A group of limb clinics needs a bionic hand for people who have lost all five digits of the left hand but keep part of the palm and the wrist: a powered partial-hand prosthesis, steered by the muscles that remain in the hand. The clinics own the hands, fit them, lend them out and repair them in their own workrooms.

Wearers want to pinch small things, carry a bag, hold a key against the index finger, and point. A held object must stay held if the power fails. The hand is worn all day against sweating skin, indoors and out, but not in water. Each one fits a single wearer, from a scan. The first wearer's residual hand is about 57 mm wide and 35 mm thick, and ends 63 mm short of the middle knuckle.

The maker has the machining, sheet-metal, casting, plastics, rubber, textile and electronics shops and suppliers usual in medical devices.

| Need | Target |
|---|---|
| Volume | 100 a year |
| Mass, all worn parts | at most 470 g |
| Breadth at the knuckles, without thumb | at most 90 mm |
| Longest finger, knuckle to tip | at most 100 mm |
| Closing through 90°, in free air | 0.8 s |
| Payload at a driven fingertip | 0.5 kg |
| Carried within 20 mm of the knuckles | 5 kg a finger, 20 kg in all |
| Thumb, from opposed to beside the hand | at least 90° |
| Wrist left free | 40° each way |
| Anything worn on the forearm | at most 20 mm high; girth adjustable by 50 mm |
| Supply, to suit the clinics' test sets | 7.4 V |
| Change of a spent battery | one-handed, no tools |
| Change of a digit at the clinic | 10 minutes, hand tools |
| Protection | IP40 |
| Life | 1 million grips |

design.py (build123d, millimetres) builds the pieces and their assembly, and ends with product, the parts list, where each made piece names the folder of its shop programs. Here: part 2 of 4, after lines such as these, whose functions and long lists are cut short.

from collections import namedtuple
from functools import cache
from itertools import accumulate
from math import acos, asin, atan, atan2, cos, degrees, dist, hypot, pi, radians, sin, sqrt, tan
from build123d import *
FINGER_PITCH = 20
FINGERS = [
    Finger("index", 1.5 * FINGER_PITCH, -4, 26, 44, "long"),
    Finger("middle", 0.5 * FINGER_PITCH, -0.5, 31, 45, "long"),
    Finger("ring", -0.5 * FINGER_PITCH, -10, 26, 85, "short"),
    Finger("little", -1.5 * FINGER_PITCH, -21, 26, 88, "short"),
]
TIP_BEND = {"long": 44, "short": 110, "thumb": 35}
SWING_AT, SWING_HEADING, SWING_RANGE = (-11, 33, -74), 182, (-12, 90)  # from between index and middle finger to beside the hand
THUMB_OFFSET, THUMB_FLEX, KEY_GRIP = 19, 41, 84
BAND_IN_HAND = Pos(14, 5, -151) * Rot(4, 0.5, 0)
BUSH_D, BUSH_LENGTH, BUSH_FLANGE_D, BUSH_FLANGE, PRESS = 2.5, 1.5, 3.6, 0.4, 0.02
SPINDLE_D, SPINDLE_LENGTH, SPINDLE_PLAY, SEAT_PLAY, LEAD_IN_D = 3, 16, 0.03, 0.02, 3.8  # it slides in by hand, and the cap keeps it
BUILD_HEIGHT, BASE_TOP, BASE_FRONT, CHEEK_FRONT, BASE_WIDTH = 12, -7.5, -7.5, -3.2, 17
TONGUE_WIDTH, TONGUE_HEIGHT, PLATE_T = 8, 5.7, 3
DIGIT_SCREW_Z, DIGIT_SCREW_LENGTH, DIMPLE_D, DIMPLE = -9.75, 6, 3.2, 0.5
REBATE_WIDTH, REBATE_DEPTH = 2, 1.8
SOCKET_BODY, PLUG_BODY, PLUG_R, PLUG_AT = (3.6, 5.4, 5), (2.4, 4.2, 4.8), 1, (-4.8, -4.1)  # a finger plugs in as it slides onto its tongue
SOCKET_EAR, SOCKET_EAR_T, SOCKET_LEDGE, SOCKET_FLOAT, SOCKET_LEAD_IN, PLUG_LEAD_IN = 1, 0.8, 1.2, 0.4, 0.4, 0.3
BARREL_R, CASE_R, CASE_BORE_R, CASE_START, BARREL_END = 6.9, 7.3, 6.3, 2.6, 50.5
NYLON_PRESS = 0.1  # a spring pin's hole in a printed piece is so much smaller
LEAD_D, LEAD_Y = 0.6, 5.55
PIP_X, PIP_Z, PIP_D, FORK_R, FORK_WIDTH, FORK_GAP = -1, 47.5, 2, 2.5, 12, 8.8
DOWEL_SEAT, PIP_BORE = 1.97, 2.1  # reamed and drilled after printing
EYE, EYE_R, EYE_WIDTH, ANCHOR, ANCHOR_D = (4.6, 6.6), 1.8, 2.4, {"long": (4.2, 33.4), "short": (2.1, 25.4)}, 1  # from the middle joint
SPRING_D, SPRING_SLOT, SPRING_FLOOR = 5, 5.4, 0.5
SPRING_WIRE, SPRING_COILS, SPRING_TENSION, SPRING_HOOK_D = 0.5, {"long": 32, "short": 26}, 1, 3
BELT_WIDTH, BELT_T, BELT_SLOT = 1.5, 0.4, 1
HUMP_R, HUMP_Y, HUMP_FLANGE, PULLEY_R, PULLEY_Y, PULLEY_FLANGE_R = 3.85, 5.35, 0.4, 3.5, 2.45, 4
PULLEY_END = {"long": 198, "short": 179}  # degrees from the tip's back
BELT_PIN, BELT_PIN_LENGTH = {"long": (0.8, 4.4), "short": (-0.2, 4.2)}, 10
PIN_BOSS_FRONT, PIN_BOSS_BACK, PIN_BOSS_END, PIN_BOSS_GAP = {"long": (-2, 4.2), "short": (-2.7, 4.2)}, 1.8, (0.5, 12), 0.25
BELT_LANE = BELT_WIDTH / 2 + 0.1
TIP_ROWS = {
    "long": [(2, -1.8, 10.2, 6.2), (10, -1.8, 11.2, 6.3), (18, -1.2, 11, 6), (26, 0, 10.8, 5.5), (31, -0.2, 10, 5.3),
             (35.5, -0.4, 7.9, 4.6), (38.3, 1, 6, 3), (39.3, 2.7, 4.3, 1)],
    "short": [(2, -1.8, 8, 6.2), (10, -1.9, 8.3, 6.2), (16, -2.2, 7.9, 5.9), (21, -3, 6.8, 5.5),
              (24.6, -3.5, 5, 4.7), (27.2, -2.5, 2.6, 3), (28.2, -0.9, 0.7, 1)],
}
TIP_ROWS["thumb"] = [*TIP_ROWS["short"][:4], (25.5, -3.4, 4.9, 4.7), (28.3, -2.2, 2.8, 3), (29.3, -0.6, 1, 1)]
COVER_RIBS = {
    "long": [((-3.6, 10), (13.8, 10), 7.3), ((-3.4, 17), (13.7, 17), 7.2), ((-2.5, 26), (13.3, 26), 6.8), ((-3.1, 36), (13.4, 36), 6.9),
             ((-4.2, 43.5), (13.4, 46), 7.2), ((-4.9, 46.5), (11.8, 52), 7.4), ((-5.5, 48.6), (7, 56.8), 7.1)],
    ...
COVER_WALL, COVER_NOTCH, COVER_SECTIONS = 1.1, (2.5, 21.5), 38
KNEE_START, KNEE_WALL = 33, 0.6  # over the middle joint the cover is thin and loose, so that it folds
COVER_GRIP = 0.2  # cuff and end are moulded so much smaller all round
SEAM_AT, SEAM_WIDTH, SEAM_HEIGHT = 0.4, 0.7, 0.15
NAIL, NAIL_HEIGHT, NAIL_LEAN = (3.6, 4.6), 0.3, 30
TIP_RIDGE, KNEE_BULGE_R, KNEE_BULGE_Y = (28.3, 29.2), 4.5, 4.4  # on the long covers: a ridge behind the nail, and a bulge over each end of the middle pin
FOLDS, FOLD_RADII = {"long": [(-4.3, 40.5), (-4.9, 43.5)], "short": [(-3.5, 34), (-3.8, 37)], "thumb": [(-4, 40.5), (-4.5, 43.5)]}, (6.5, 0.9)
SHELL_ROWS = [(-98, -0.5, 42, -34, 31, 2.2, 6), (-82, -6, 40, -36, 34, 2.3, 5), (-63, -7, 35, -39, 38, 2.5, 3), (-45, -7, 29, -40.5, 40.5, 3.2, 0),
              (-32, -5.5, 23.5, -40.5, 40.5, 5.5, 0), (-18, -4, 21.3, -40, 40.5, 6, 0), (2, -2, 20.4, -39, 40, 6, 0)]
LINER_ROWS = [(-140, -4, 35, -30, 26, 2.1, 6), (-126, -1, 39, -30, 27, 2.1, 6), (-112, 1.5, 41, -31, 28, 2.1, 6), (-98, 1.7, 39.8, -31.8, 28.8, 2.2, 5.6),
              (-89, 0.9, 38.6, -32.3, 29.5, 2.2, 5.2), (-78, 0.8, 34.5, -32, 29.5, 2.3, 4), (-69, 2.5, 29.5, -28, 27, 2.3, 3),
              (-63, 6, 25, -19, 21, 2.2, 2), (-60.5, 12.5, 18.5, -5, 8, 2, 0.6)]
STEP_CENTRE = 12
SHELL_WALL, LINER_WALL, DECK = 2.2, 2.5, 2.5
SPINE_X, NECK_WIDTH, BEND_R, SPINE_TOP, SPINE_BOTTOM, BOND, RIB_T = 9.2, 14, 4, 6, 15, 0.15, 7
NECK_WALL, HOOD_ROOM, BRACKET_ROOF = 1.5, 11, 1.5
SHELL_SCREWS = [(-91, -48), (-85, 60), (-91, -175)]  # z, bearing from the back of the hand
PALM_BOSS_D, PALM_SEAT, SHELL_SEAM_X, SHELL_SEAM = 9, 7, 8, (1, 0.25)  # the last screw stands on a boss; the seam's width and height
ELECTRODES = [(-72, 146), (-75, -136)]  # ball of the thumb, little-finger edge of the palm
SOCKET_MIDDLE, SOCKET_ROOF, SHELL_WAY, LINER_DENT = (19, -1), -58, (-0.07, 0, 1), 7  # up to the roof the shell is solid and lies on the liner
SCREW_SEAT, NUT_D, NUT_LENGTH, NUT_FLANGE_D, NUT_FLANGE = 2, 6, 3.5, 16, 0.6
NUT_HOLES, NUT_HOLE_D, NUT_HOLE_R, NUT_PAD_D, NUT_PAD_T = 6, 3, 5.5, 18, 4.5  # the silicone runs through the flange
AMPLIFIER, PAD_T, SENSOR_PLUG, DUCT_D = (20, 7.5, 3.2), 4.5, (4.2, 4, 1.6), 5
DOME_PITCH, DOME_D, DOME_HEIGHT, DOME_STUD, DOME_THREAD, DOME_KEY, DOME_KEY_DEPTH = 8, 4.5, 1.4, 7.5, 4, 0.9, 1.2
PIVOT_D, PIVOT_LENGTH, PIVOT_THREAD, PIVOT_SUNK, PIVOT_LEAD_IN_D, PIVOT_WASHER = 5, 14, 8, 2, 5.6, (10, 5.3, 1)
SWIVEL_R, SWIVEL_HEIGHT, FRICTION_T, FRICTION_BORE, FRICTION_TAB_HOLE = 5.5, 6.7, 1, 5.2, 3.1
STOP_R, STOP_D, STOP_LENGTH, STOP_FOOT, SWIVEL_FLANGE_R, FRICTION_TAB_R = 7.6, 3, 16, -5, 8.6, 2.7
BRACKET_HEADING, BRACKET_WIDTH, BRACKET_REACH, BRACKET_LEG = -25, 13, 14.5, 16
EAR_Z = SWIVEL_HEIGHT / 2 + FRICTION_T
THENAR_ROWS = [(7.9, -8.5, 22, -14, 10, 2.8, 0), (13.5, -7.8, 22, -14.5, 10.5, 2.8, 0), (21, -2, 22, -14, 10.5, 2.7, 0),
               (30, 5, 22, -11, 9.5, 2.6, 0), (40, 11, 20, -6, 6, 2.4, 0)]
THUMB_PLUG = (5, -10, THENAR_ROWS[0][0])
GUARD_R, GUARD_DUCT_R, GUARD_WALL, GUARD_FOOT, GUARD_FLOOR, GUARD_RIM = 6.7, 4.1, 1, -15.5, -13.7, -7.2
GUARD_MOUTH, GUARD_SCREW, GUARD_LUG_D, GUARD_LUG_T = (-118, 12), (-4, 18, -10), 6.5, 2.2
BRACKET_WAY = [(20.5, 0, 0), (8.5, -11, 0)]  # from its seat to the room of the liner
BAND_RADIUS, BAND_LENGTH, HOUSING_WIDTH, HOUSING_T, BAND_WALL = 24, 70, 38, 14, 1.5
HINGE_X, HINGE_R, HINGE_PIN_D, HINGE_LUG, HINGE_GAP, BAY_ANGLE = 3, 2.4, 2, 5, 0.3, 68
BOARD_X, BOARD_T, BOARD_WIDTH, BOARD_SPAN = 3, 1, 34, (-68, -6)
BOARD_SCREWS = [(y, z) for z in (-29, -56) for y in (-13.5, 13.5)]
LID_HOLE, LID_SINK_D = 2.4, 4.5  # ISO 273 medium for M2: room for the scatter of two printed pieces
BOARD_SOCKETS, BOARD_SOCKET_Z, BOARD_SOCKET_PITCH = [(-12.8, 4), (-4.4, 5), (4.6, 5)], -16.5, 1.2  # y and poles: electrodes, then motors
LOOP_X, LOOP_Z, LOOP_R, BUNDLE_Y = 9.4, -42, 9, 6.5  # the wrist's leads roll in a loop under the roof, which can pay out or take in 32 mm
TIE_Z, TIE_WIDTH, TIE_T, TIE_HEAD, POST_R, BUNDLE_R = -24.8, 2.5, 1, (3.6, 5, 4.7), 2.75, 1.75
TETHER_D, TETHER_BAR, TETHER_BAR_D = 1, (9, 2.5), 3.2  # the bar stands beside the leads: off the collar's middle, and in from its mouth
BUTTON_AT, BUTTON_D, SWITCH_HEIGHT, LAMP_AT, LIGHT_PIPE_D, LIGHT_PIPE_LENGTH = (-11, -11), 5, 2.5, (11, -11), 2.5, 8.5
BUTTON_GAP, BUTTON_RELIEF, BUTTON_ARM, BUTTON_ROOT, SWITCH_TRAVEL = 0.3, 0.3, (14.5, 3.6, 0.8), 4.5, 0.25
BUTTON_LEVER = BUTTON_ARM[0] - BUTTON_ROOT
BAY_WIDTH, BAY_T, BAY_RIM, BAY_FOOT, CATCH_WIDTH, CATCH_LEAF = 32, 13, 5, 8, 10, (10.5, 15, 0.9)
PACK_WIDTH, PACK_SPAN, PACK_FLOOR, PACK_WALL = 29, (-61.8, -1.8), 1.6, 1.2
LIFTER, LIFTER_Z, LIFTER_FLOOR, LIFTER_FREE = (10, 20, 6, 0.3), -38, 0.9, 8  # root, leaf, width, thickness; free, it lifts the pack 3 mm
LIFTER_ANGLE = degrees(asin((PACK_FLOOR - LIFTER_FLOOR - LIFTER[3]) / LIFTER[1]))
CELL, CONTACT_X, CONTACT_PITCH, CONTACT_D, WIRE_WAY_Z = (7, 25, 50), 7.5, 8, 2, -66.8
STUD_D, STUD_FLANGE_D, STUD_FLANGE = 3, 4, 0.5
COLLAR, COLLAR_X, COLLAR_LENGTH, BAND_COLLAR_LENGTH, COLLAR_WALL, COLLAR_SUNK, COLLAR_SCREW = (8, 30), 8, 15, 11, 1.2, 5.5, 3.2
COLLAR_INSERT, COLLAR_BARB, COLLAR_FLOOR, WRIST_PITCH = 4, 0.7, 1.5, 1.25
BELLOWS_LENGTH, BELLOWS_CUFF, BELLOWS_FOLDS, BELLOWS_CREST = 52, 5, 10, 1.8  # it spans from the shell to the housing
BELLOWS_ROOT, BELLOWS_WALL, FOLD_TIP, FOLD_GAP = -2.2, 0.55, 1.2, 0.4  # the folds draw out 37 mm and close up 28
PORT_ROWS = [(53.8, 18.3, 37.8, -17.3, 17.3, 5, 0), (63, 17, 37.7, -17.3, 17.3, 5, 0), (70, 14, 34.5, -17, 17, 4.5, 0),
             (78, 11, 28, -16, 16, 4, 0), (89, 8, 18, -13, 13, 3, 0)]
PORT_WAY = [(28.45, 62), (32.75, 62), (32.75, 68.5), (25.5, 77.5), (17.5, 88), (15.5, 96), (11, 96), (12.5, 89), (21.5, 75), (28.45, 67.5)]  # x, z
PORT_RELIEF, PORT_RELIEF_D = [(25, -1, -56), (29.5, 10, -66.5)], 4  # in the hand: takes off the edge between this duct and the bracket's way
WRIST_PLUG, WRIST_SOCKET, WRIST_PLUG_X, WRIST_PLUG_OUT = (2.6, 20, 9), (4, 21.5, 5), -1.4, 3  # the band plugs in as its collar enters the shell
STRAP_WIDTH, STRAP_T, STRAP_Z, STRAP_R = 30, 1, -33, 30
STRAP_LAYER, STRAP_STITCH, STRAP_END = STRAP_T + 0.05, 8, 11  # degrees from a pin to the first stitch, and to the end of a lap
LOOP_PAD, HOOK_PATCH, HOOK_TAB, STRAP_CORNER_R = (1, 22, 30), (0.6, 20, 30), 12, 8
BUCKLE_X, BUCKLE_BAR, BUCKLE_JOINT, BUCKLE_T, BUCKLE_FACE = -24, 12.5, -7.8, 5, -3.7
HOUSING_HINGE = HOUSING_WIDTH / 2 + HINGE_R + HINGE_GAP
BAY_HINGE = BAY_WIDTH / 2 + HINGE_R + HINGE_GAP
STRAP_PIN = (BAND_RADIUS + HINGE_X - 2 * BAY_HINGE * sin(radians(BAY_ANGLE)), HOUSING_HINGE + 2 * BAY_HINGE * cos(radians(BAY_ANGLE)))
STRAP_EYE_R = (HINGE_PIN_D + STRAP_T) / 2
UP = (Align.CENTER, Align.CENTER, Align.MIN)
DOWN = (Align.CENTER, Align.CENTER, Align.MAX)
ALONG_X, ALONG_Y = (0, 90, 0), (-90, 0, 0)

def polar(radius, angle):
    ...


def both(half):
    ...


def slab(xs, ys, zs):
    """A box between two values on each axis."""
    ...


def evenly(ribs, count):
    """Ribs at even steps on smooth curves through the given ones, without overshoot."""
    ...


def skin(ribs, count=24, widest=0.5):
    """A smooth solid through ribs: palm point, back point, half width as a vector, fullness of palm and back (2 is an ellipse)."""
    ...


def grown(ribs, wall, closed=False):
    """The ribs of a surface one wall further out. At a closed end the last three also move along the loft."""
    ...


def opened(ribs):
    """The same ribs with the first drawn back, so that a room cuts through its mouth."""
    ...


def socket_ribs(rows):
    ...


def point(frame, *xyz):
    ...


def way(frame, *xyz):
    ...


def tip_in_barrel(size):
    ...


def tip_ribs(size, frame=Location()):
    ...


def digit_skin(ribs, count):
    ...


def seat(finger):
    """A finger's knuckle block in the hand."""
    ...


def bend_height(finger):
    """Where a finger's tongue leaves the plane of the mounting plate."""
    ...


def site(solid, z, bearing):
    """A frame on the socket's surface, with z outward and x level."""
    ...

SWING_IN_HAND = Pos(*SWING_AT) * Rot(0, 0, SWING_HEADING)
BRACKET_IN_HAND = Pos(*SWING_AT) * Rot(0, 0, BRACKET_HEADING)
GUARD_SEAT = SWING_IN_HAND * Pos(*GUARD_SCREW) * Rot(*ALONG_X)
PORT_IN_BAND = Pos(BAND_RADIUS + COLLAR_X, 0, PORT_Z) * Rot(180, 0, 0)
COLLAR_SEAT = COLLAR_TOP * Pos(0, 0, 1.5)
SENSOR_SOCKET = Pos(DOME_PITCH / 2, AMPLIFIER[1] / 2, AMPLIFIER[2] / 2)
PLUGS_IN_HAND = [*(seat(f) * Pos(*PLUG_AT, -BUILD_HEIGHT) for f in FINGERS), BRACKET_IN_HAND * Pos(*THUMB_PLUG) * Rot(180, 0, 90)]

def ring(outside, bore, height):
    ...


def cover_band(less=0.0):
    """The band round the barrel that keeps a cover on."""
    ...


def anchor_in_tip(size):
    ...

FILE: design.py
def fingertip(size):
    """About the middle joint's pin."""
    tongue, barrel_end = FORK_GAP / 2 - 0.2, BARREL_END - PIP_Z
    with BuildPart() as tip:
        add(digit_skin(tip_ribs(size), 22))
        split(bisect_by=Plane((0, 0, barrel_end + 0.1), z_dir=(-0.09, 0, 1)))  # the heel meets the barrel's end when the finger is straight
        with BuildSketch(Plane.XZ):
            Circle(FORK_R)
            Polygon((-2.2, 1), (FORK_R, 0), (FORK_R, 6), (-0.8, 6), align=None)
        extrude(amount=tongue, both=True)
        if size == "thumb":  # a solid heel passes the grip to the barrel's end, and a pin through the barrel's eye keeps it there
            with BuildSketch(Plane.XZ.rotated((0, TIP_BEND[size], 0))):
                Polygon((0, barrel_end), (10, barrel_end), (8.5, 6), (5.5, 8.2), (2, 8.7), (0, 6), align=None)
            extrude(amount=tongue, both=True)
            add(Rot(0, TIP_BEND[size], 0) * slab((EYE[0] - EYE_R - 0.3, 15), both(EYE_WIDTH / 2 + 0.2), (1.5, EYE[1] + EYE_R + 0.8)), mode=Mode.SUBTRACT)
        else:
            with BuildSketch(Plane.XZ):  # the pulley is a sector on the palm side
                with BuildLine():
                    rim = CenterArc((0, 0), PULLEY_FLANGE_R, 145, PULLEY_END[size] - 145)
                    Polyline(rim @ 1, polar(FORK_R - 0.1, PULLEY_END[size] + 50), (0, 0), (0, 8.5), rim @ 0)
                make_face()
            extrude(amount=tongue, both=True)
            (pin_x, pin_z), front = BELT_PIN[size], PIN_BOSS_FRONT[size]
            with BuildSketch(Plane.XZ):  # a boss beyond the fork bears the belt's pin to both its ends
                Polygon((front[0], FORK_R), (PIN_BOSS_BACK, FORK_R), PIN_BOSS_END, front, align=None)
                Circle(FORK_R + PIN_BOSS_GAP, mode=Mode.SUBTRACT)
            extrude(amount=BELT_PIN_LENGTH / 2, both=True)
            with BuildSketch(Plane.XZ.offset(-PULLEY_Y)):  # the belt's lane, and room for its eye
                Polygon((0, -FORK_R - 2), (0, 0), (0, pin_z + 1.6), (-6, pin_z + 2.6), (-6, -FORK_R - 2), align=None)
                Circle(PULLEY_R, mode=Mode.SUBTRACT)
                with Locations((pin_x, pin_z)):
                    Circle(PIP_D / 2 + BELT_T + 0.2)
                    Polygon((-0.6, -1.45), (0, 0), (-2.6, -1.1), align=None)
            extrude(amount=BELT_LANE + 0.1, both=True, mode=Mode.SUBTRACT)
            floor, end = ANCHOR[size][0] - SPRING_SLOT / 2, ANCHOR[size][1] + 1.3
            with BuildSketch(Plane.XZ):  # the return spring's slot, widest where the coils are
                Polygon((SPRING_FLOOR, -FORK_R), (15, -FORK_R), (15, end), (floor, end), align=None)
            extrude(amount=SPRING_D / 2, both=True, mode=Mode.SUBTRACT)
            with BuildSketch(Plane.XZ):
                Polygon((FORK_R - 0.2, 1), (15, 1), (15, end - 1.5), (floor + 1.2, end - 1.5), align=None)
            extrude(amount=SPRING_SLOT / 2, both=True, mode=Mode.SUBTRACT)
            with Locations((pin_x, 0, pin_z)):
                Cylinder(DOWEL_SEAT / 2, 2 * BARREL_R, rotation=ALONG_Y, mode=Mode.SUBTRACT)
        with BuildSketch(Plane.XZ):
            Circle((DOWEL_SEAT if size == "thumb" else PIP_BORE) / 2)
            with Locations(anchor_in_tip(size)):
                Circle((ANCHOR_D - NYLON_PRESS) / 2)
        extrude(amount=BARREL_R, both=True, mode=Mode.SUBTRACT)
    return tip.part


def make_long_tip():
    return fingertip("long")


def make_short_tip():
    return fingertip("short")


def make_thumb_tip():
    return fingertip("thumb")


def spring_ends(size):
    """Where the return spring's hooks lie, in the barrel's frame."""
    return Vector(PIP_X + EYE[0], 0, PIP_Z + EYE[1]), Vector(*point(tip_in_barrel(size), ANCHOR[size][0], 0, ANCHOR[size][1]))


def spring_length(size):
    eye, anchor = spring_ends(size)
    return (anchor - eye).length - EYE_R - ANCHOR_D / 2


def make_long_tip_spring():
    return ring(SPRING_D, SPRING_D - 2 * SPRING_WIRE, spring_length("long"))


def make_short_tip_spring():
    return ring(SPRING_D, SPRING_D - 2 * SPRING_WIRE, spring_length("short"))


def cover_seam(ribs):
    """A blade through the cover, whose edges stand out as the seam on each flank."""
    sections = []
    for rib in list(evenly(ribs, COVER_SECTIONS))[:-3]:
        palm, back = Vector(*rib[:3]), Vector(*rib[3:6])
        plane = Plane(palm + (back - palm) * SEAM_AT, back - palm, (back - palm).cross(Vector(0, 1, 0)))
        sections.append(Wire.make_rect(SEAM_WIDTH, 2 * (rib[7] + SEAM_HEIGHT), plane))
    return Solid.make_loft(sections)


@cache
def cover_forms(size):
    """The outside of a digit cover and the room in it."""
    sleeve = [(palm[0], 0, palm[1], back[0], 0, back[1], 0, half, 0, 3.4, 2) for palm, back, half in COVER_RIBS[size]]
    tip = tip_ribs(size, tip_in_barrel(size))[1:]
    knee = [rib for rib in sleeve if rib[2] > KNEE_START] + tip[:1]
    cuff = [rib for rib in sleeve if rib not in knee]
    inner = grown(cuff, -COVER_GRIP) + grown(knee, COVER_WALL - KNEE_WALL) + grown(tip[1:], -COVER_GRIP)
    outer = grown(sleeve + tip, COVER_WALL, closed=True)
    plain, (z, _, back, _) = digit_skin(outer, COVER_SECTIONS), TIP_ROWS[size][-3]
    nail_bed = tip_in_barrel(size) * Pos(back, 0, z - 2) * Rot(0, 90 - NAIL_LEAN, 0)
    with BuildPart() as outside:
        with BuildSketch(Plane(nail_bed).offset(-2)):
            Ellipse(*NAIL, rotation=90)
        extrude(amount=8)
        if size == "long":
            add(tip_in_barrel(size) * slab((5, 15), both(10), TIP_RIDGE))
        add(Pos(*way(nail_bed, 0, 0, NAIL_HEIGHT)) * plain, mode=Mode.INTERSECT)
        add(plain)
        add(cover_seam(outer))
        with Locations(*[(x + FOLD_RADII[0], 0, z) for x, z in FOLDS[size]]):
            Torus(*FOLD_RADII)
        if size == "long":
            with Locations(*[(PIP_X, y, PIP_Z) for y in both(KNEE_BULGE_Y)]):
                Sphere(KNEE_BULGE_R)
    with BuildPart() as room:
        add(digit_skin(opened(inner), COVER_SECTIONS))
        add(cover_band(COVER_GRIP))
    return outside.part, room.part


def cover_notch():
    """Frees the palm side of the gear case under the long covers."""
    with BuildPart() as notch:
        with BuildSketch(Plane.XZ):
            with Locations(COVER_NOTCH):
                RectangleRounded(20, 20, 2, align=Align.MAX)
        extrude(amount=10, both=True)
    return notch.part


def cover(size):
    # silicone of 15 Shore A, moulded undersize but bent as it sits
    outside, room = cover_forms(size)
    with BuildPart() as part:
        add(outside)
        add(room, mode=Mode.SUBTRACT)
        if size == "long":
            add(cover_notch(), mode=Mode.SUBTRACT)
    return part.part


def make_long_cover():
    return cover("long")


def make_short_cover():
    return cover("short")


def make_thumb_cover():
    return cover("thumb")


# ======== Socket

def spine_outline(margin=0.0, top=None):
    """(y, z) corners of the mounting plate's flat part, which follows the arch of the knuckles."""
    half = NECK_WIDTH / 2 + margin
    lower = [(f.y + s * half, bend_height(f) - SPINE_BOTTOM - margin) for f in FINGERS[::-1] for s in (-1, 1)]
    lower = [lower[0], lower[1], lower[-2], lower[-1]]
    if top is not None:
        return [*lower, (lower[-1][0], top), (lower[0][0], top)]
    upper = []
    for f, neighbour in zip(FINGERS, [*FINGERS[1:], None]):
        upper += [(f.y + half, bend_height(f)), (f.y - half, bend_height(f))]
        if neighbour:
            root = min(bend_height(f), bend_height(neighbour)) - SPINE_TOP / 2
            upper += [(f.y - half, root), (neighbour.y + half, root)]
    return lower + upper


def tongue_outline(root):
    """(y, z) corners of a neck and the tongue that a knuckle block sits on, in the block's frame."""
    end, half = TONGUE_HEIGHT - BUILD_HEIGHT, TONGUE_WIDTH / 2
    side = [(NECK_WIDTH / 2, root), (NECK_WIDTH / 2, -BUILD_HEIGHT), (half, -BUILD_HEIGHT), (half, end - 0.8), (half - 0.8, end)]
    return side + [(-y, z) for y, z in side[::-1]]


def neck_root(finger):
    return (BEND_R + PLATE_T / 2) * tan(radians(finger.lean / 2)) - SPINE_X / sin(radians(finger.lean))


def make_mounting_plate():
    with BuildPart() as plate:
        with BuildSketch(Plane.YZ.offset(SPINE_X)):
            Polygon(*spine_outline(), align=None)
        extrude(amount=PLATE_T / 2, both=True)
        for f in FINGERS:
            with BuildSketch(Plane((SPINE_X, f.y, bend_height(f)))):
                Rectangle(PLATE_T, NECK_WIDTH)
            revolve(axis=Axis((SPINE_X - PLATE_T / 2 - BEND_R, 0, bend_height(f)), (0, -1, 0)), revolution_arc=f.lean)
            with BuildSketch(Plane(seat(f) * Plane.YZ.location)):
                Polygon(*tongue_outline(neck_root(f)), align=None)
            extrude(amount=PLATE_T / 2, both=True)
            with Locations(seat(f) * Pos(-PLATE_T / 2, 0, DIGIT_SCREW_Z)):
                Cylinder(DIMPLE_D / 2, 2 * DIMPLE, rotation=ALONG_X, mode=Mode.SUBTRACT)
    return plate.part


def make_thumb_bracket():
    """About the swing axis, from the underside of its ear; the leg is bonded into the shell."""
    with BuildPart() as bracket:
        with BuildSketch(Plane.XZ) as side:
            Polygon((0, 0), (BRACKET_REACH + PLATE_T, 0), (BRACKET_REACH + PLATE_T, BRACKET_LEG), (BRACKET_REACH, BRACKET_LEG),
                    (BRACKET_REACH, PLATE_T), (0, PLATE_T), align=None)
            fillet(side.vertices().sort_by_distance((BRACKET_REACH, PLATE_T))[0], BEND_R)
            fillet(side.vertices().sort_by_distance((BRACKET_REACH + PLATE_T, 0))[0], BEND_R + PLATE_T)
        extrude(amount=BRACKET_WIDTH / 2, both=True)
        Cylinder(BRACKET_WIDTH / 2, PLATE_T, align=UP)
        with Locations(Rot(180, 0, 0)):
            CounterSinkHole((PIVOT_D + SEAT_PLAY) / 2, PIVOT_LEAD_IN_D / 2, counter_sink_angle=90)
        with Locations((STOP_R, 0)):
            Hole((STOP_D - PRESS) / 2)
    return bracket.part


def make_swivel():
    """About the swing axis, with its tongue along +x."""
    shoulder = THUMB_OFFSET - BUILD_HEIGHT
    pin = BRACKET_HEADING - SWING_HEADING
    extra = degrees(asin(STOP_D / 2 / STOP_R))
    with BuildSketch() as notch:  # the stop pin runs in it
        Polygon((0, 0), *(polar(15, pin + angle) for angle in (SWING_RANGE[0] - extra, sum(SWING_RANGE) / 2, SWING_RANGE[1] + extra)), align=None)
        Circle(SWIVEL_R + 0.3, mode=Mode.SUBTRACT)
        fillet(notch.vertices().sort_by_distance((0, 0))[:2], 1.1)
    with BuildPart() as swivel:
        with BuildSketch():
            Circle(SWIVEL_FLANGE_R)
            with Locations((shoulder, 0)):
                Rectangle(5, 20, align=(Align.MIN, Align.CENTER), mode=Mode.SUBTRACT)
                Rectangle(shoulder, BRACKET_WIDTH, align=(Align.MAX, Align.CENTER))
                RectangleRounded(2 * TONGUE_HEIGHT, TONGUE_WIDTH, 0.8)
            add(notch.sketch, mode=Mode.SUBTRACT)
        extrude(amount=PLATE_T / 2, both=True)
        Cylinder(SWIVEL_R, SWIVEL_HEIGHT)
        Hole((PIVOT_D + SPINDLE_PLAY) / 2)
        with Locations((THUMB_OFFSET + DIGIT_SCREW_Z, 0, PLATE_T / 2)):
            Cylinder(DIMPLE_D / 2, 2 * DIMPLE, mode=Mode.SUBTRACT)
    return swivel.part


def friction_outline():
    with BuildSketch() as outline:
        Circle(SWIVEL_R)
        SlotCenterPoint((STOP_R / 2, 0), (STOP_R, 0), 2 * FRICTION_TAB_R)
    return outline.sketch


def make_friction_washer():
    """Its tab sits on the stop pin, so that the swing can't turn the bolt."""
    with BuildPart() as washer:
        with BuildSketch():
            add(friction_outline())
            Circle(FRICTION_BORE / 2, mode=Mode.SUBTRACT)
            with Locations((STOP_R, 0)):
                Circle(FRICTION_TAB_HOLE / 2, mode=Mode.SUBTRACT)
        extrude(amount=FRICTION_T)
    return washer.part


def guard_outline(plug, inset=0.0):
    """Round the swing axis and round the thumb's plug, with straight sides between."""
    big, small, heading = GUARD_R - inset, GUARD_DUCT_R - inset, degrees(atan2(plug.Y, plug.X))
    left, right = (heading + side * degrees(acos((big - small) / plug.length)) for side in (1, -1))
    with BuildSketch() as outline:
        with BuildLine():
            ThreePointArc(*(plug + polar(small, angle) for angle in (right, heading, left)))
            Line(plug + polar(small, left), polar(big, left))
            ThreePointArc(*(polar(big, angle) for angle in (left, heading + 180, right)))
            Line(polar(big, right), plug + polar(small, right))
        make_face()
    return outline.sketch


def make_pivot_guard():
    """About the swing axis: a cup under the bolt's head and a duct up to the thumb's plug, which cover the leads."""
    plug = SWING_IN_HAND.inverse() * BRACKET_IN_HAND * Pos(*THUMB_PLUG[:2])
    top, ledge = THUMB_PLUG[2] - 0.1, THUMB_PLUG[2] - REBATE_DEPTH - 0.2
    x, y, z = GUARD_SCREW
    with BuildPart() as guard:
        extrude(Pos(0, 0, GUARD_FOOT) * guard_outline(plug.position), top - GUARD_FOOT)
        fillet(guard.edges().group_by(Axis.Z)[0], 0.8)
        with BuildSketch(Plane.YZ.offset(x)):  # lug
            SlotCenterPoint((y - 3, z), (y, z), GUARD_LUG_D)
        extrude(amount=GUARD_LUG_T)
        extrude(Pos(0, 0, GUARD_FLOOR) * guard_outline(plug.position, GUARD_WALL), top - GUARD_FOOT, mode=Mode.SUBTRACT)
        with Locations(plug * Pos(0, 0, ledge)):  # a forked ledge keeps the plug in its socket
            Cylinder(GUARD_DUCT_R - GUARD_WALL / 2, 1.5, align=DOWN)
            add(slab(both(1.4), (-0.5, GUARD_DUCT_R), (-1.5, 0)), mode=Mode.SUBTRACT)
        with Locations((0, 0, GUARD_RIM)):  # room for swivel and bracket
            Cylinder(SWIVEL_FLANGE_R + 0.4, top - GUARD_RIM, align=UP, mode=Mode.SUBTRACT)
            Cylinder(SWIVEL_FLANGE_R + 1.4, PLATE_T - GUARD_RIM, align=UP, mode=Mode.SUBTRACT)
        with Locations(Pos(0, 0, GUARD_RIM) * Rot(0, 0, BRACKET_HEADING - SWING_HEADING)):
            Box(BRACKET_REACH, BRACKET_WIDTH + 0.6, top - GUARD_RIM, align=(Align.MIN, Align.CENTER, Align.MIN), mode=Mode.SUBTRACT)
        with BuildSketch(Plane.XY.offset(GUARD_FLOOR)):  # the leads come in here from the knuckle cap as it swings
            Polygon((0, 0), *(polar(15, angle) for angle in (GUARD_MOUTH[0], sum(GUARD_MOUTH) / 2, GUARD_MOUTH[1])), align=None)
        extrude(amount=-GUARD_FOOT, mode=Mode.SUBTRACT)
        with Locations(Pos(x + GUARD_LUG_T, y, z) * Rot(*ALONG_X)):
            CounterSinkHole(1.1, 2.25, counter_sink_angle=90)
    return guard.part


@cache
def liner_skin():
    return skin(socket_ribs(LINER_ROWS), 28)

@cache
def screw_sites():
    return [site(liner_skin(), *at) * Pos(0, 0, -0.2) for at in SHELL_SCREWS]


@cache
def electrode_sites():
    return [site(liner_skin(), *at) * Pos(0, 0, 0.1) for at in ELECTRODES]


def over_seat(finger, drop=0.0):
    """All that lies above a finger's seat. The step up to a higher neighbour follows the round back of its cap."""
    half = FINGER_PITCH / 2
    low, high = finger.y - half - drop - 10 * (finger == FINGERS[-1]), finger.y + half + drop + 10 * (finger == FINGERS[0])
    with BuildPart() as space:
        with BuildSketch():
            Polygon((-30, low), (45, low), (45, high), (-30, high), align=None)
            for other in FINGERS:
                if abs(other.y - finger.y) == FINGER_PITCH and other.z > finger.z:
                    with Locations((STEP_CENTRE, (other.y + finger.y) / 2)):
                        Rectangle(30, FINGER_PITCH, align=(Align.MIN, Align.CENTER))
                    with Locations((STEP_CENTRE, other.y)):
                        Ellipse(half + 1.5 - drop, half - drop, mode=Mode.SUBTRACT)
        extrude(amount=60, both=True)
        split(bisect_by=Plane(seat(finger) * Pos(0, 0, -BUILD_HEIGHT - drop)))
    return space.part


def duct_foot(at):
    return Pos(*point(at * SENSOR_SOCKET, 0, SENSOR_PLUG[1], -0.7))


def amplifier_seat(at):
    """The pocket that backs an amplifier, and the duct of its lead, which runs at full width from the pocket through the roof."""
    foot, top = duct_foot(at), AMPLIFIER[1] / 2 + SENSOR_PLUG[1] + 0.8
    with BuildPart() as space:
        add(at * slab(both(AMPLIFIER[0] / 2 + 0.3), (-AMPLIFIER[1] / 2 - 0.3, top), (-2 * LINER_WALL, AMPLIFIER[2])))
        with Locations(foot):
            Cylinder(DUCT_D / 2, SOCKET_ROOF - foot.position.Z, align=UP)
    return space.part


def bracket_way():
    """What the thumb bracket's ear and leg sweep on their way in."""
    (along, _, _), aside = BRACKET_WAY
    half, ear_top = BRACKET_WIDTH / 2 + BOND, EAR_Z + PLATE_T + BOND
    with BuildPart() as space:
        add(slab((0, BRACKET_REACH + along), both(half), (EAR_Z - BOND, ear_top)))
        with BuildSketch(Plane.XZ):
            with Locations((BRACKET_REACH - BOND, EAR_Z + PLATE_T)):
                Polygon((-BEND_R, 0), (along, 0), (along, BRACKET_LEG - 2), (0, BRACKET_LEG - 2), (0, BEND_R), align=None)
        extrude(amount=half, both=True)
        for near, top in ((-half, ear_top), (BRACKET_REACH - BEND_R, EAR_Z + BRACKET_LEG + 1)):
            far = BRACKET_REACH + PLATE_T + BOND
            with BuildSketch(Plane.XY.offset(EAR_Z - BOND)):
                with Locations((along, 0)):
                    Polygon((near, -half), (near + aside[0], aside[1] - half), (far + aside[0], aside[1] - half), (far + aside[0], aside[1] + half),
                            (far, half), (near, half), align=None)
            extrude(amount=top - EAR_Z + BOND)
    return space.part


def socket_seat(body):
    """The room for a floating socket: a recess for its ears, a window through the ledge, and the room of its latches."""
    across, along = body[0] + 2 * SOCKET_FLOAT, body[1] + 2 * SOCKET_FLOAT
    with BuildPart() as space:
        Box(across, along + 2 * SOCKET_EAR, 2 * SOCKET_EAR_T)
        Box(across, along, body[2] + 0.3, align=DOWN)
        with Locations((0, 0, -SOCKET_EAR_T - SOCKET_LEDGE)):
            Box(across, along + 2 * SOCKET_EAR, body[2] - SOCKET_EAR_T - SOCKET_LEDGE, align=DOWN)
    return space.part


def make_shell():
    slot = PLATE_T / 2 + BOND
    neck_front = -slot - 0.15
    with BuildPart() as room:
        add(skin(opened(grown(socket_ribs(SHELL_ROWS), -SHELL_WALL)), 16))
        split(bisect_by=Plane.XY.offset(SOCKET_ROOF))
        for f in FINGERS:
            add(over_seat(f, DECK), mode=Mode.SUBTRACT)
        with BuildSketch(Plane.YZ.offset(SPINE_X)):  # the rib that holds the mounting plate
            Polygon(*[(y * 1.2, z) for y, z in spine_outline(2.5, top=10)], align=None)
        extrude(amount=RIB_T / 2, both=True, mode=Mode.SUBTRACT)
        for f in FINGERS:  # on the palm side the rib follows each neck up to the deck
            add(seat(f) * slab((neck_front - NECK_WALL, 0), both(FINGER_PITCH / 2 - 0.5), (neck_root(f) - 2, -BUILD_HEIGHT)), mode=Mode.SUBTRACT)
        add(BRACKET_IN_HAND * slab((0, BRACKET_REACH + 1), both(BRACKET_WIDTH), (EAR_Z + 1, EAR_Z + BRACKET_LEG + 1 + BRACKET_ROOF)), mode=Mode.SUBTRACT)
    with BuildPart() as boss:
        Cylinder(PALM_BOSS_D / 2, PALM_SEAT - 1, align=DOWN)
        fillet(boss.edges().sort_by(Axis.Z)[-1], 1.2)
    outside, (*back_screws, palm_screw) = skin(socket_ribs(SHELL_ROWS), 16), screw_sites()
    with BuildPart() as shell:
        add(Pos(SHELL_SEAM_X, 0, 0) * slab(both(SHELL_SEAM[0] / 2), (-45, -25), (-110, -20)))  # seam along the little-finger side
        add(Pos(0, -SHELL_SEAM[1], 0) * outside, mode=Mode.INTERSECT)
        add(outside)
        add(palm_screw * Pos(0, 0, PALM_SEAT) * boss.part)
        add(BRACKET_IN_HAND * skin(socket_ribs(THENAR_ROWS), 16))
        add(BAND_IN_HAND * skin(socket_ribs(PORT_ROWS), 10))
        with Locations(GUARD_SEAT):
            Cylinder(GUARD_LUG_D / 2, 5, align=DOWN)
            Cylinder(1.5, 4.6, align=DOWN, mode=Mode.SUBTRACT)
        for f in FINGERS:
            add(over_seat(f), mode=Mode.SUBTRACT)
        add(room.part, mode=Mode.SUBTRACT)
        add(liner_skin(), mode=Mode.SUBTRACT)
        for at in electrode_sites():
            add(amplifier_seat(at), mode=Mode.SUBTRACT)
        # slot for the mounting plate; behind each block an opening for the hood's swing
        with BuildSketch(Plane.YZ.offset(SPINE_X)):
            Polygon(*spine_outline(BOND, top=10), align=None)
        extrude(amount=slot, both=True, mode=Mode.SUBTRACT)
        for f in FINGERS:
            add(seat(f) * slab((neck_front, slot), both(NECK_WIDTH / 2 + BOND), (neck_root(f) - 2.5, 0)), mode=Mode.SUBTRACT)
            add(seat(f) * slab((0, HOOD_ROOM), both(NECK_WIDTH / 2 + BOND), (-BUILD_HEIGHT - 2 * DECK, 0)), mode=Mode.SUBTRACT)
        # seats of the thumb's stop pin, bracket and lock nut, and of the digits' sockets
        with Locations(BRACKET_IN_HAND * Pos(STOP_R, 0, 0)):
            Cylinder(STOP_D / 2 + BOND, STOP_FOOT + STOP_LENGTH + 0.5, align=UP, mode=Mode.SUBTRACT)
        add(BRACKET_IN_HAND * bracket_way(), mode=Mode.SUBTRACT)
        with BuildSketch(Plane(SWING_IN_HAND)):
            RegularPolygon(3.65, 6, major_radius=False)
        extrude(amount=EAR_Z + PIVOT_SUNK + PIVOT_THREAD + 1.5, mode=Mode.SUBTRACT)
        with Locations(SWING_IN_HAND):
            Cylinder(PIVOT_WASHER[0] / 2 + 0.2, EAR_Z + PLATE_T + PIVOT_WASHER[2] + 0.2, align=UP, mode=Mode.SUBTRACT)
        with Locations(SWING_IN_HAND * Pos(THUMB_OFFSET + DIGIT_SCREW_Z, 0, 0)):  # the key's way to the thumb's screw
            Cylinder(2.2, 30, align=UP, mode=Mode.SUBTRACT)
        with Locations(*PLUGS_IN_HAND):
            add(socket_seat(SOCKET_BODY), mode=Mode.SUBTRACT)
        add(BRACKET_IN_HAND * Pos(*THUMB_PLUG) * slab((-1.5, 14), both(SOCKET_BODY[0] / 2 + BOND), (SOCKET_BODY[2] - 1, SOCKET_BODY[2] + 7)), mode=Mode.SUBTRACT)
        # the collar's seat, and the duct that leads from the wrist socket past the liner
        with BuildSketch(Plane(BAND_IN_HAND * PORT_IN_BAND)):
            SlotOverall(COLLAR[1] + 2 * BOND, COLLAR[0] + 2 * BOND, rotation=90)
        extrude(amount=10, mode=Mode.SUBTRACT)
        with BuildSketch(Plane(BAND_IN_HAND * Plane.XZ.location)):
            Polygon(*PORT_WAY, align=None)
        extrude(amount=WRIST_SOCKET[1] / 2 + BOND, both=True, mode=Mode.SUBTRACT)
        with BuildSketch(Plane(PORT_RELIEF[0], z_dir=Vector(PORT_RELIEF[1]) - PORT_RELIEF[0])):
            Circle(PORT_RELIEF_D / 2)
        extrude(amount=dist(*PORT_RELIEF), mode=Mode.SUBTRACT)
        add(BAND_IN_HAND * PORT_IN_BAND * Pos(WRIST_PLUG_X, 0, 0) * socket_seat(WRIST_SOCKET), mode=Mode.SUBTRACT)
        with Locations(palm_screw * Pos(0, 0, PALM_SEAT)):
            Cylinder(1.7, PALM_SEAT + 0.5, align=DOWN, mode=Mode.SUBTRACT)
        with Locations(*[at * Pos(0, 0, SCREW_SEAT) for at in back_screws], BAND_IN_HAND * COLLAR_SEAT):
            Cylinder(1.7, 2 * SCREW_SEAT + 1, mode=Mode.SUBTRACT)
            Cylinder(3, 8, align=UP, mode=Mode.SUBTRACT)
    return shell.part


@cache
def liner_forms():
    """The liner's outside, and the room for the residual hand. The wall is thicker at the electrodes and round the nuts."""
    width, height = AMPLIFIER[0] / 2, AMPLIFIER[1] / 2
    with BuildPart() as outside:
        add(liner_skin())
        with Locations(*electrode_sites()):
            add(slab(both(width), both(height), (-LINER_WALL, 0)))
    with BuildPart() as room:
        add(skin(opened(grown(socket_ribs(LINER_ROWS), -LINER_WALL, closed=True)), 28))
        with Locations(*electrode_sites()):
            add(slab(both(width + 0.5), both(height + 0.3), (-PAD_T, 0)), mode=Mode.SUBTRACT)
        with Locations(*screw_sites()):
            Cylinder(NUT_PAD_D / 2, NUT_PAD_T, align=DOWN, mode=Mode.SUBTRACT)
    return outside.part, room.part


def make_liner():
    outside, room = liner_forms()
    with BuildPart() as liner:
        add(outside)
        add(room, mode=Mode.SUBTRACT)
        with Locations(*electrode_sites()):
            with GridLocations(DOME_PITCH, 0, 3, 1):
                Cylinder(1, 2 * PAD_T + 1, mode=Mode.SUBTRACT)
        with Locations(*screw_sites()):
            add(make_liner_nut(), mode=Mode.SUBTRACT)
            Cylinder(NUT_D / 2, 2 * NUT_LENGTH, mode=Mode.SUBTRACT)
    return liner.part


def make_liner_nut():
    """An anchor that is cast into the liner's wall."""
    with BuildPart() as nut:
        Cylinder(NUT_D / 2, NUT_LENGTH, align=DOWN)
        with Locations((0, 0, -NUT_LENGTH)):
            Cylinder(NUT_FLANGE_D / 2, NUT_FLANGE, align=UP)
        Hole(1.5)  # M3
        with PolarLocations(NUT_HOLE_R, NUT_HOLES):
            Hole(NUT_HOLE_D / 2)
    return nut.part


def make_electrode_dome():
    """Its stud is drawn into the amplifier from outside the liner, by a hexagon key."""
    with BuildPart() as dome:
        Cylinder(DOME_D / 2, DOME_HEIGHT, align=DOWN)
        fillet(dome.edges().sort_by(Axis.Z)[0], DOME_HEIGHT - 0.2)
        Cylinder(1, DOME_STUD, align=UP)  # M2
        chamfer(dome.edges().sort_by(Axis.Z)[-1], 0.2)
        with BuildSketch(Plane.XY.offset(DOME_STUD)):
            RegularPolygon(DOME_KEY / 2, 6, major_radius=False)
        extrude(amount=-DOME_KEY_DEPTH, mode=Mode.SUBTRACT)
        with Locations((0, 0, DOME_STUD)):
            Hole(DOME_KEY / 2, DOME_KEY_DEPTH + 0.6)
    return dome.part


def make_amplifier():
    with BuildPart() as amplifier:
        Box(*AMPLIFIER, align=UP)
        fillet(amplifier.edges().filter_by(Axis.Z), 2)
        with GridLocations(DOME_PITCH, 0, 3, 1):
            Hole(1)  # M2
        with Locations(SENSOR_SOCKET):
            Box(SENSOR_PLUG[0] - PRESS, SENSOR_PLUG[1], SENSOR_PLUG[2] - PRESS, mode=Mode.SUBTRACT)
    return amplifier.part


def make_electrode_plug():
    with BuildPart() as plug:
        Box(*SENSOR_PLUG)
        chamfer(plug.edges().filter_by(Axis.Y).group_by(Axis.Z)[0], 0.4)  # key
    return plug.part


def plug_socket(body, plug, depth):
    end, foot, catch = body[1] / 2, -body[2], -SOCKET_EAR_T - SOCKET_LEDGE - 0.1
    with BuildPart() as socket:
        Box(*body, align=DOWN)
        Box(body[0], body[1] + 2 * SOCKET_EAR, SOCKET_EAR_T, align=DOWN)
        with BuildSketch(Plane.YZ):  # latches
            Polygon((end - 0.3, foot), (end + 0.1, foot), (end + SOCKET_EAR, catch), (end + SOCKET_EAR - 0.35, catch), align=None)
            mirror(about=Plane.YZ)
        extrude(amount=1, both=True)
        Box(plug[0] - PRESS, plug[1] - PRESS, depth, align=DOWN, mode=Mode.SUBTRACT)
        chamfer(socket.faces().sort_by(Axis.Z)[-1].inner_wires()[0].edges(), SOCKET_LEAD_IN)
    return socket.part


def make_digit_socket():
    return plug_socket(SOCKET_BODY, PLUG_BODY, PLUG_BODY[2] - REBATE_DEPTH)


def make_wrist_socket():
    return plug_socket(WRIST_SOCKET, WRIST_PLUG, WRIST_PLUG_OUT)


def make_digit_plug():
    with BuildPart() as plug:
        with Locations((0, 0, REBATE_DEPTH)):
            Box(*PLUG_BODY, align=DOWN)
        fillet(plug.edges().filter_by(Axis.Z).group_by(Axis.Y)[-1], PLUG_R)  # key
        chamfer(plug.edges().group_by(Axis.Z)[0], PLUG_LEAD_IN)
    return plug.part


def make_wrist_plug():
    with BuildPart() as plug:
        with Locations((0, 0, -WRIST_PLUG_OUT)):
            Box(*WRIST_PLUG, align=UP)
        chamfer(plug.edges().filter_by(Axis.Z).group_by(Axis.X)[-1], 0.6)  # key
        chamfer(plug.edges().group_by(Axis.Z)[0], PLUG_LEAD_IN)
    return plug.part


# ======== Wristband

def hinge_lugs(axis_y, starts, bore, length=HINGE_LUG, paired=True):
    """Lugs on the sides of a housing, for pins along z."""
    with BuildPart() as lugs:
        with BuildSketch(*[Plane.XY.offset(z) for z in starts]):
            with Locations((HINGE_X, axis_y)):
                Circle(HINGE_R)
                Polygon((HINGE_R, 0), (-1.5, 0), (-1.5, -HINGE_R - 1.4), (HINGE_R, -HINGE_R - 1.4), align=None)
                Circle(bore / 2, mode=Mode.SUBTRACT)
            if paired:
                mirror(about=Plane.XZ)
        extrude(amount=length, dir=(0, 0, 1))
    return lugs.part


def make_housing():
    half = HOUSING_WIDTH / 2
    roof = HOUSING_T - BAND_WALL
    with BuildPart() as housing:
        add(slab((BAND_WALL, HOUSING_T), both(half), (-BAND_LENGTH, 0)))
        fillet(housing.edges().group_by(Axis.X)[-1], 2)
        add(slab((0, roof), both(half - BAND_WALL), (BAND_WALL - BAND_LENGTH, -COLLAR_SUNK)), mode=Mode.SUBTRACT)
        add(hinge_lugs(HOUSING_HINGE, (-HINGE_LUG, -BAND_LENGTH), HINGE_PIN_D + 0.4))
        bar_y, bar_end = -LOOP_R - 2 * BUNDLE_R, TIE_Z + TIE_WIDTH / 2 + 0.3  # the cable tie's bar, from a post to a lug on the wall
        add(slab((LOOP_X - BUNDLE_R - 0.3, roof), (BAND_WALL - half, bar_y + 1), (bar_end, bar_end + 2)))
        with Locations((LOOP_X, bar_y, bar_end)):
            Cylinder(BUNDLE_R, bar_end - BOARD_SCREWS[0][1] - 1, align=DOWN)
        with Locations(*[(BOARD_X + BOARD_T, y, z) for y, z in BOARD_SCREWS]):
            Cylinder(POST_R, roof - BOARD_X - BOARD_T, rotation=ALONG_X, align=UP)
            Cylinder(1.5, 5, rotation=ALONG_X, align=UP, mode=Mode.SUBTRACT)
        with BuildSketch():
            with Locations((COLLAR_X, 0)):
                SlotOverall(COLLAR[1] + 2 * BOND, COLLAR[0] + 2 * BOND, rotation=90)
        extrude(amount=-COLLAR_SUNK, mode=Mode.SUBTRACT)
        with Locations((HOUSING_T, *BUTTON_AT)):
            Cylinder(BUTTON_D / 2 + 0.25, 2 * BAND_WALL, rotation=ALONG_X, mode=Mode.SUBTRACT)
            Cylinder(BUTTON_D / 2 + 1.5, 0.8, rotation=ALONG_X, mode=Mode.SUBTRACT)
        with Locations((HOUSING_T, *LAMP_AT)):
            Cylinder(LIGHT_PIPE_D / 2 + BOND, 2 * BAND_WALL, rotation=ALONG_X, mode=Mode.SUBTRACT)
        with Locations((CONTACT_X, 0, WIRE_WAY_Z)):
            Cylinder(1.6, HOUSING_WIDTH, rotation=ALONG_Y, mode=Mode.SUBTRACT)
    return housing.part


def make_housing_lid():
    half = HOUSING_WIDTH / 2
    with BuildPart() as lid:
        add(slab((0, BAND_WALL), both(half), (-BAND_LENGTH, 0)))
        fillet(lid.edges().group_by(Axis.X)[0], 1)
        add(slab((BAND_WALL, BAND_WALL + 0.6), both(half - BAND_WALL - 0.2), (BAND_WALL + 0.2 - BAND_LENGTH, -COLLAR_SUNK - 0.2)))  # pilot
        with Locations(*[(0, y, z) for y, z in BOARD_SCREWS]):
            Cylinder(POST_R, BOARD_X, rotation=ALONG_X, align=UP)
        with Locations((0, *BUTTON_AT), (0, 0, BOARD_SOCKET_Z)):  # posts behind the board, where it is pushed
            Cylinder(2, BOARD_X, rotation=ALONG_X, align=UP)
        with Locations(*[Pos(0, y, z) * Rot(0, -90, 0) for y, z in BOARD_SCREWS]):
            CounterSinkHole(LID_HOLE / 2, LID_SINK_D / 2, counter_sink_angle=90)
    return lid.part


def make_board():
    """Flat, with x across the housing and y along it."""
    with BuildPart() as board:
        with BuildSketch():
            with Locations((0, sum(BOARD_SPAN) / 2)):
                Rectangle(BOARD_WIDTH, BOARD_SPAN[1] - BOARD_SPAN[0])
            with Locations(*BOARD_SCREWS):
                Circle(1.1, mode=Mode.SUBTRACT)
        extrude(amount=BOARD_T)
    return board.part


def make_button():
    """A key on a springy arm, whose root is bonded under the roof; its stem reaches the switch on the board."""
    length, width, thickness = BUTTON_ARM
    with BuildPart() as button:
        with Locations((0, 0, BAND_WALL + 0.2)):
            Cylinder(BUTTON_D / 2, BAND_WALL + 0.2 + BUTTON_RELIEF + thickness, align=DOWN)
        fillet(button.edges().sort_by(Axis.Z)[-1], 0.6)
        add(slab((0, length), both(width / 2), (-BUTTON_RELIEF - thickness, -BUTTON_RELIEF)))
        add(slab((BUTTON_LEVER, length), both(width / 2), (-BUTTON_RELIEF, 0)))
        Cylinder(1.5, HOUSING_T - BAND_WALL - BOARD_X - BOARD_T - SWITCH_HEIGHT - BUTTON_GAP, align=DOWN)
    return button.part


def make_light_pipe():
    with BuildPart() as pipe:
        Cylinder(LIGHT_PIPE_D / 2, LIGHT_PIPE_LENGTH, align=DOWN)
        chamfer(pipe.edges().sort_by(Axis.Z)[-1], 0.2)
        with Locations((0, 0, -BAND_WALL)):
            Cylinder(LIGHT_PIPE_D / 2 + 0.5, LIGHT_PIPE_LENGTH - BAND_WALL, align=DOWN)
    return pipe.part


def make_thumb_side_bay():
    half, foot = BAY_WIDTH / 2, BAY_FOOT - BAND_LENGTH
    with BuildPart() as bay:
        add(slab((0, BAY_T), both(half), (-BAND_LENGTH, foot)))
        fillet(bay.edges().group_by(Axis.X)[-1].sort_by(Axis.Z)[:3], 2.5)
        add(slab((0, BAY_RIM), both(half), (foot, 0)))
        add(slab((BAND_WALL, BAY_T), both(PACK_WIDTH / 2 + 0.2), (foot, -BAND_WALL)), mode=Mode.SUBTRACT)
        add(hinge_lugs(BAY_HINGE, (-2 * HINGE_LUG - HINGE_GAP, HINGE_LUG + HINGE_GAP - BAND_LENGTH), HINGE_PIN_D + 2 * BOND))
        for start, end in ((2 * HINGE_LUG - BAND_LENGTH, STRAP_Z - STRAP_WIDTH / 2 - HINGE_GAP), (STRAP_Z + STRAP_WIDTH / 2 + HINGE_GAP, -2 * HINGE_LUG)):
            add(hinge_lugs(BAY_HINGE, [start], HINGE_PIN_D + 2 * BOND, length=end - start, paired=False))  # a rail on each side of the strap
        # catch: a leaf that gives way at 4 N, with a barb over the pack's ledge, a ramp of 30 degrees and a tab for the finger
        height, width, thickness = CATCH_LEAF
        add(slab((BAND_WALL, BAY_T), both(width / 2 + 0.8), (-BAND_WALL, 0)), mode=Mode.SUBTRACT)
        add(slab((0, height), both(width / 2), (-thickness, 0)))
        with BuildSketch(Plane.XZ):
            Polygon((9, 0), (10.3, -thickness), (10.3, -2.5), (10.6, -2.5), (13, -1.1), (15, 3.2), (13.8, 4), (height, 0), align=None)
        extrude(amount=CATCH_WIDTH / 2, both=True)
        add(slab((LIFTER_FLOOR, BAND_WALL), both(LIFTER[2] / 2 + 0.2), (LIFTER_Z - 0.2, LIFTER_Z + sum(LIFTER[:2]) + 0.5)), mode=Mode.SUBTRACT)
        add(slab((BAND_WALL, 4.4), both(5.2), (foot - 1.9, foot)), mode=Mode.SUBTRACT)  # takes the pack's toe
        with Locations(*[(CONTACT_X, y, foot) for y in both(CONTACT_PITCH / 2)]):
            Cylinder(CONTACT_D / 2 + BOND, foot - WIRE_WAY_Z, align=DOWN, mode=Mode.SUBTRACT)
        with Locations((CONTACT_X, CONTACT_PITCH, WIRE_WAY_Z)):
            Cylinder(1.5, BAY_WIDTH, rotation=ALONG_Y, align=DOWN, mode=Mode.SUBTRACT)
    return bay.part


def make_little_side_bay():
    with BuildPart() as bay:
        add(mirror(make_thumb_side_bay(), Plane.XZ, mode=Mode.PRIVATE))
    return bay.part


def make_pack_spring():
    """It lies in the bay's floor, and throws the pack up when the catch is pressed."""
    root, leaf, width, thickness = LIFTER
    run, rise = polar(leaf, LIFTER_ANGLE)
    with BuildPart() as spring:
        with BuildSketch(Plane.XZ):
            Polygon((0, 0), (root, 0), (root + run, rise), (root + run, rise + thickness), (root, thickness), (0, thickness), align=None)
        extrude(amount=width / 2, both=True)
    return spring.part


def wire_pin(length):
    with BuildPart() as pin:
        Cylinder(HINGE_PIN_D / 2, length)
    return pin.part


def make_hinge_pin():
    return wire_pin(BAND_LENGTH - 1)


def make_strap_pin():
    return wire_pin(BAND_LENGTH - 2 * HINGE_LUG - 1)


def make_buckle_pin():
    return wire_pin(STRAP_WIDTH + 5.5)


def make_pack_case():
    half, (bottom, top) = PACK_WIDTH / 2, PACK_SPAN
    with BuildPart() as case:
        add(slab((PACK_FLOOR, BAY_T), both(half), PACK_SPAN))
        fillet(case.edges().group_by(Axis.X)[-1].filter_by(Axis.Z), 2.5)
        chamfer(case.edges().group_by(Axis.X)[0].sort_by(Axis.Z)[-1], 1)  # rides down the catch's ramp
        with BuildSketch(Plane.XY.offset(bottom + PACK_WALL)):
            RectangleRounded(2 * (BAY_T - PACK_WALL), PACK_WIDTH - 2 * PACK_WALL, 1.3)
        extrude(amount=top - bottom - 2 * PACK_WALL - 1, mode=Mode.SUBTRACT)
        add(slab((10, BAY_T), both(CATCH_WIDTH / 2 + 0.3), (top - 1.2, top)), mode=Mode.SUBTRACT)  # ledge for the catch
        add(slab((2.8, 4.1), both(5), (bottom - 1.5, bottom)))  # toe
        with Locations(*[(CONTACT_X, y, bottom) for y in both(CONTACT_PITCH / 2)]):
            Cylinder(STUD_D / 2 + BOND, PACK_WALL, align=UP, mode=Mode.SUBTRACT)
        with BuildSketch(Plane.YZ.offset(BAY_T)):  # thin window over the cell's low-charge light
            with Locations((0, bottom + 6)):
                SlotOverall(4, 1.8)
        extrude(amount=-0.4, mode=Mode.SUBTRACT)
    return case.part


def make_pack_lid():
    edge = PACK_WALL + BOND
    with BuildPart() as lid:
        add(slab((PACK_FLOOR, PACK_FLOOR + PACK_WALL), both(PACK_WIDTH / 2 - edge), (PACK_SPAN[0] + edge, PACK_SPAN[1] - edge - 1)))
        chamfer(lid.edges().group_by(Axis.X)[-1], 0.3)
    return lid.part


def make_cell():
    with BuildPart() as cell:
        with Locations((PACK_FLOOR + PACK_WALL, 0, PACK_SPAN[1] - 3)):
            Box(*CELL, align=(Align.MIN, Align.CENTER, Align.MAX))
        fillet(cell.edges().filter_by(Axis.Z), 1.5)
    return cell.part


def make_pack_contact():
    with BuildPart() as contact:
        Cylinder(STUD_D / 2, PACK_WALL, align=DOWN)
        with Locations((0, 0, -PACK_WALL)):
            Cylinder(STUD_FLANGE_D / 2, STUD_FLANGE, align=DOWN)
    return contact.part


def make_spring_contact():
    with BuildPart() as contact:
        Cylinder(CONTACT_D / 2, 4, align=DOWN)
        Cylinder(0.5, PACK_SPAN[0] + BAND_LENGTH - BAY_FOOT, align=UP)  # plunger, pressed in
    return contact.part


def barbed_collar(length):
    """A stiff end of the bellows: z = 0 is the end that sits in the housing or the shell."""
    depth, width = COLLAR
    with BuildPart() as collar:
        with BuildSketch():
            SlotOverall(width, depth, rotation=90)
        extrude(amount=length)
        for z, swell in ((length - 3, 2 * COLLAR_BARB), (length - 1, 0)):  # barb
            with BuildSketch(Plane.XY.offset(z)):
                SlotOverall(width + swell, depth + swell, rotation=90)
        loft()
        with BuildSketch():
            SlotOverall(width - 2 * COLLAR_WALL, depth - 2 * COLLAR_WALL, rotation=90)
        extrude(amount=length, mode=Mode.SUBTRACT)
        with Locations((0, TETHER_BAR[0], length - TETHER_BAR[1])):  # the tether is tied round this bar
            Cylinder(TETHER_BAR_D / 2, depth - COLLAR_WALL, rotation=ALONG_X)
    return collar.part


def make_band_collar():
    """Bonded into the housing."""
    return barbed_collar(BAND_COLLAR_LENGTH)


def make_collar():
    """Screwed into the shell. The wrist plug sits in a pocket, on a floor that takes the mating push."""
    depth, width = COLLAR
    sunk = WRIST_PLUG[2] - WRIST_PLUG_OUT
    with BuildPart() as collar:
        add(barbed_collar(COLLAR_LENGTH))
        with BuildSketch():
            SlotOverall(width - COLLAR_WALL, depth - COLLAR_WALL, rotation=90)
        extrude(amount=sunk + COLLAR_FLOOR)
        with Locations((WRIST_PLUG_X, 0, 0)):
            Box(WRIST_PLUG[0] + 2 * BOND, WRIST_PLUG[1] + 2 * BOND, sunk, align=UP, mode=Mode.SUBTRACT)
            Box(2 * LEAD_D, WRIST_PLUG[1] - 2.4, sunk + COLLAR_FLOOR, align=UP, mode=Mode.SUBTRACT)
        with Locations((depth / 2, 0, COLLAR_SCREW)):
            Cylinder(2, COLLAR_INSERT, rotation=ALONG_X, align=DOWN, mode=Mode.SUBTRACT)
    return collar.part


def bellows_form(inside):
    """The outside of the bellows, or the room in it: swell is how far a section stands out from the collar."""
    pitch = (BELLOWS_LENGTH - 2 * BELLOWS_CUFF) / BELLOWS_FOLDS
    if inside:
        root, crest, root_flat, crest_flat = BELLOWS_ROOT - BELLOWS_WALL, BELLOWS_CREST - BELLOWS_WALL, FOLD_TIP, FOLD_GAP
        cuff = [(0, 0), (BELLOWS_CUFF - 3.1, 0), (BELLOWS_CUFF - 3, COLLAR_BARB), (BELLOWS_CUFF - 1, 0), (BELLOWS_CUFF + 0.5, 0)]
    else:
        root, crest, root_flat, crest_flat = BELLOWS_ROOT, BELLOWS_CREST, FOLD_GAP, FOLD_TIP
        cuff = [(0, 1), (0.8, crest), (BELLOWS_CUFF + crest_flat / 2, crest)]
    fold = [*((pitch / 2 + z, root) for z in both(root_flat / 2)), *((pitch + z, crest) for z in both(crest_flat / 2))]
    folds = [(BELLOWS_CUFF + k * pitch + at, swell) for k in range(BELLOWS_FOLDS) for at, swell in fold][:-2]
    with BuildPart() as form:
        for z, swell in cuff + folds + [(BELLOWS_LENGTH - z, swell) for z, swell in cuff[::-1]]:
            with BuildSketch(Plane.XY.offset(z)):
                SlotOverall(COLLAR[1] + 2 * swell, COLLAR[0] + 2 * swell, rotation=90)
        loft(ruled=True)
    return form.part


def make_bellows():
    with BuildPart() as bellows:
        add(bellows_form(inside=False))
        add(bellows_form(inside=True), mode=Mode.SUBTRACT)
    return bellows.part


def strap_runs(turns):
    """(start, end, heading) of each straight. A turn is (x, y, radius) of a circle that the strap's middle passes, to the left if positive."""
    runs = []
    for (x0, y0, r0), (x1, y1, r1) in zip(turns, turns[1:]):
        heading = degrees(atan2(y1 - y0, x1 - x0) - asin((r1 - r0) / hypot(x1 - x0, y1 - y0)))
        runs.append((Vector(x0, y0) + polar(r0, heading - 90), Vector(x1, y1) + polar(r1, heading - 90), heading))
    return runs


def strap_arc():
    """The arc round the arm from a bay's pin to the buckle's: its centre, and the bearing of each pin."""
    pins = Vector(STRAP_PIN), Vector(BUCKLE_X, BUCKLE_BAR)
    chord = pins[1] - pins[0]
    centre = pins[0] + chord / 2 + Vector(-chord.Y, chord.X).normalized() * sqrt(STRAP_R ** 2 - (chord.length / 2) ** 2)
    return centre, *(degrees(atan2((pin - centre).Y, (pin - centre).X)) % 360 for pin in pins)


def turn(centre, reach, bearing, radius):
    return *tuple(centre + polar(reach, bearing))[:2], radius

def loop_layers():
    """The radii of the thumb side strap's three layers; the hook tab lies under the outer one."""
    inner = STRAP_R - STRAP_EYE_R - 0.05
    return inner, inner + STRAP_LAYER, inner + STRAP_LAYER + STRAP_T + HOOK_PATCH[0]


def loop_turns():
    """The thumb side's strap: doubled and stitched round the bay's pin, then through the buckle and back on its own outside.

    There its hook tab holds, and lets the band out by 10 mm while it is worn."""
    centre, bay, buckle = strap_arc()
    inner, middle, outer = loop_layers()
    return [turn(centre, middle + 0.03, buckle - STRAP_END, 0), turn(centre, 0, 0, -middle),
            turn(centre, middle + STRAP_EYE_R + 0.03, bay + STRAP_STITCH, STRAP_EYE_R), turn(centre, STRAP_R, bay, -STRAP_EYE_R),
            turn(centre, 0, 0, inner), turn(centre, STRAP_R, buckle, -STRAP_EYE_R),
            turn(centre, 0, 0, -outer), turn(centre, outer + 0.03, bay + STRAP_END, 0)]
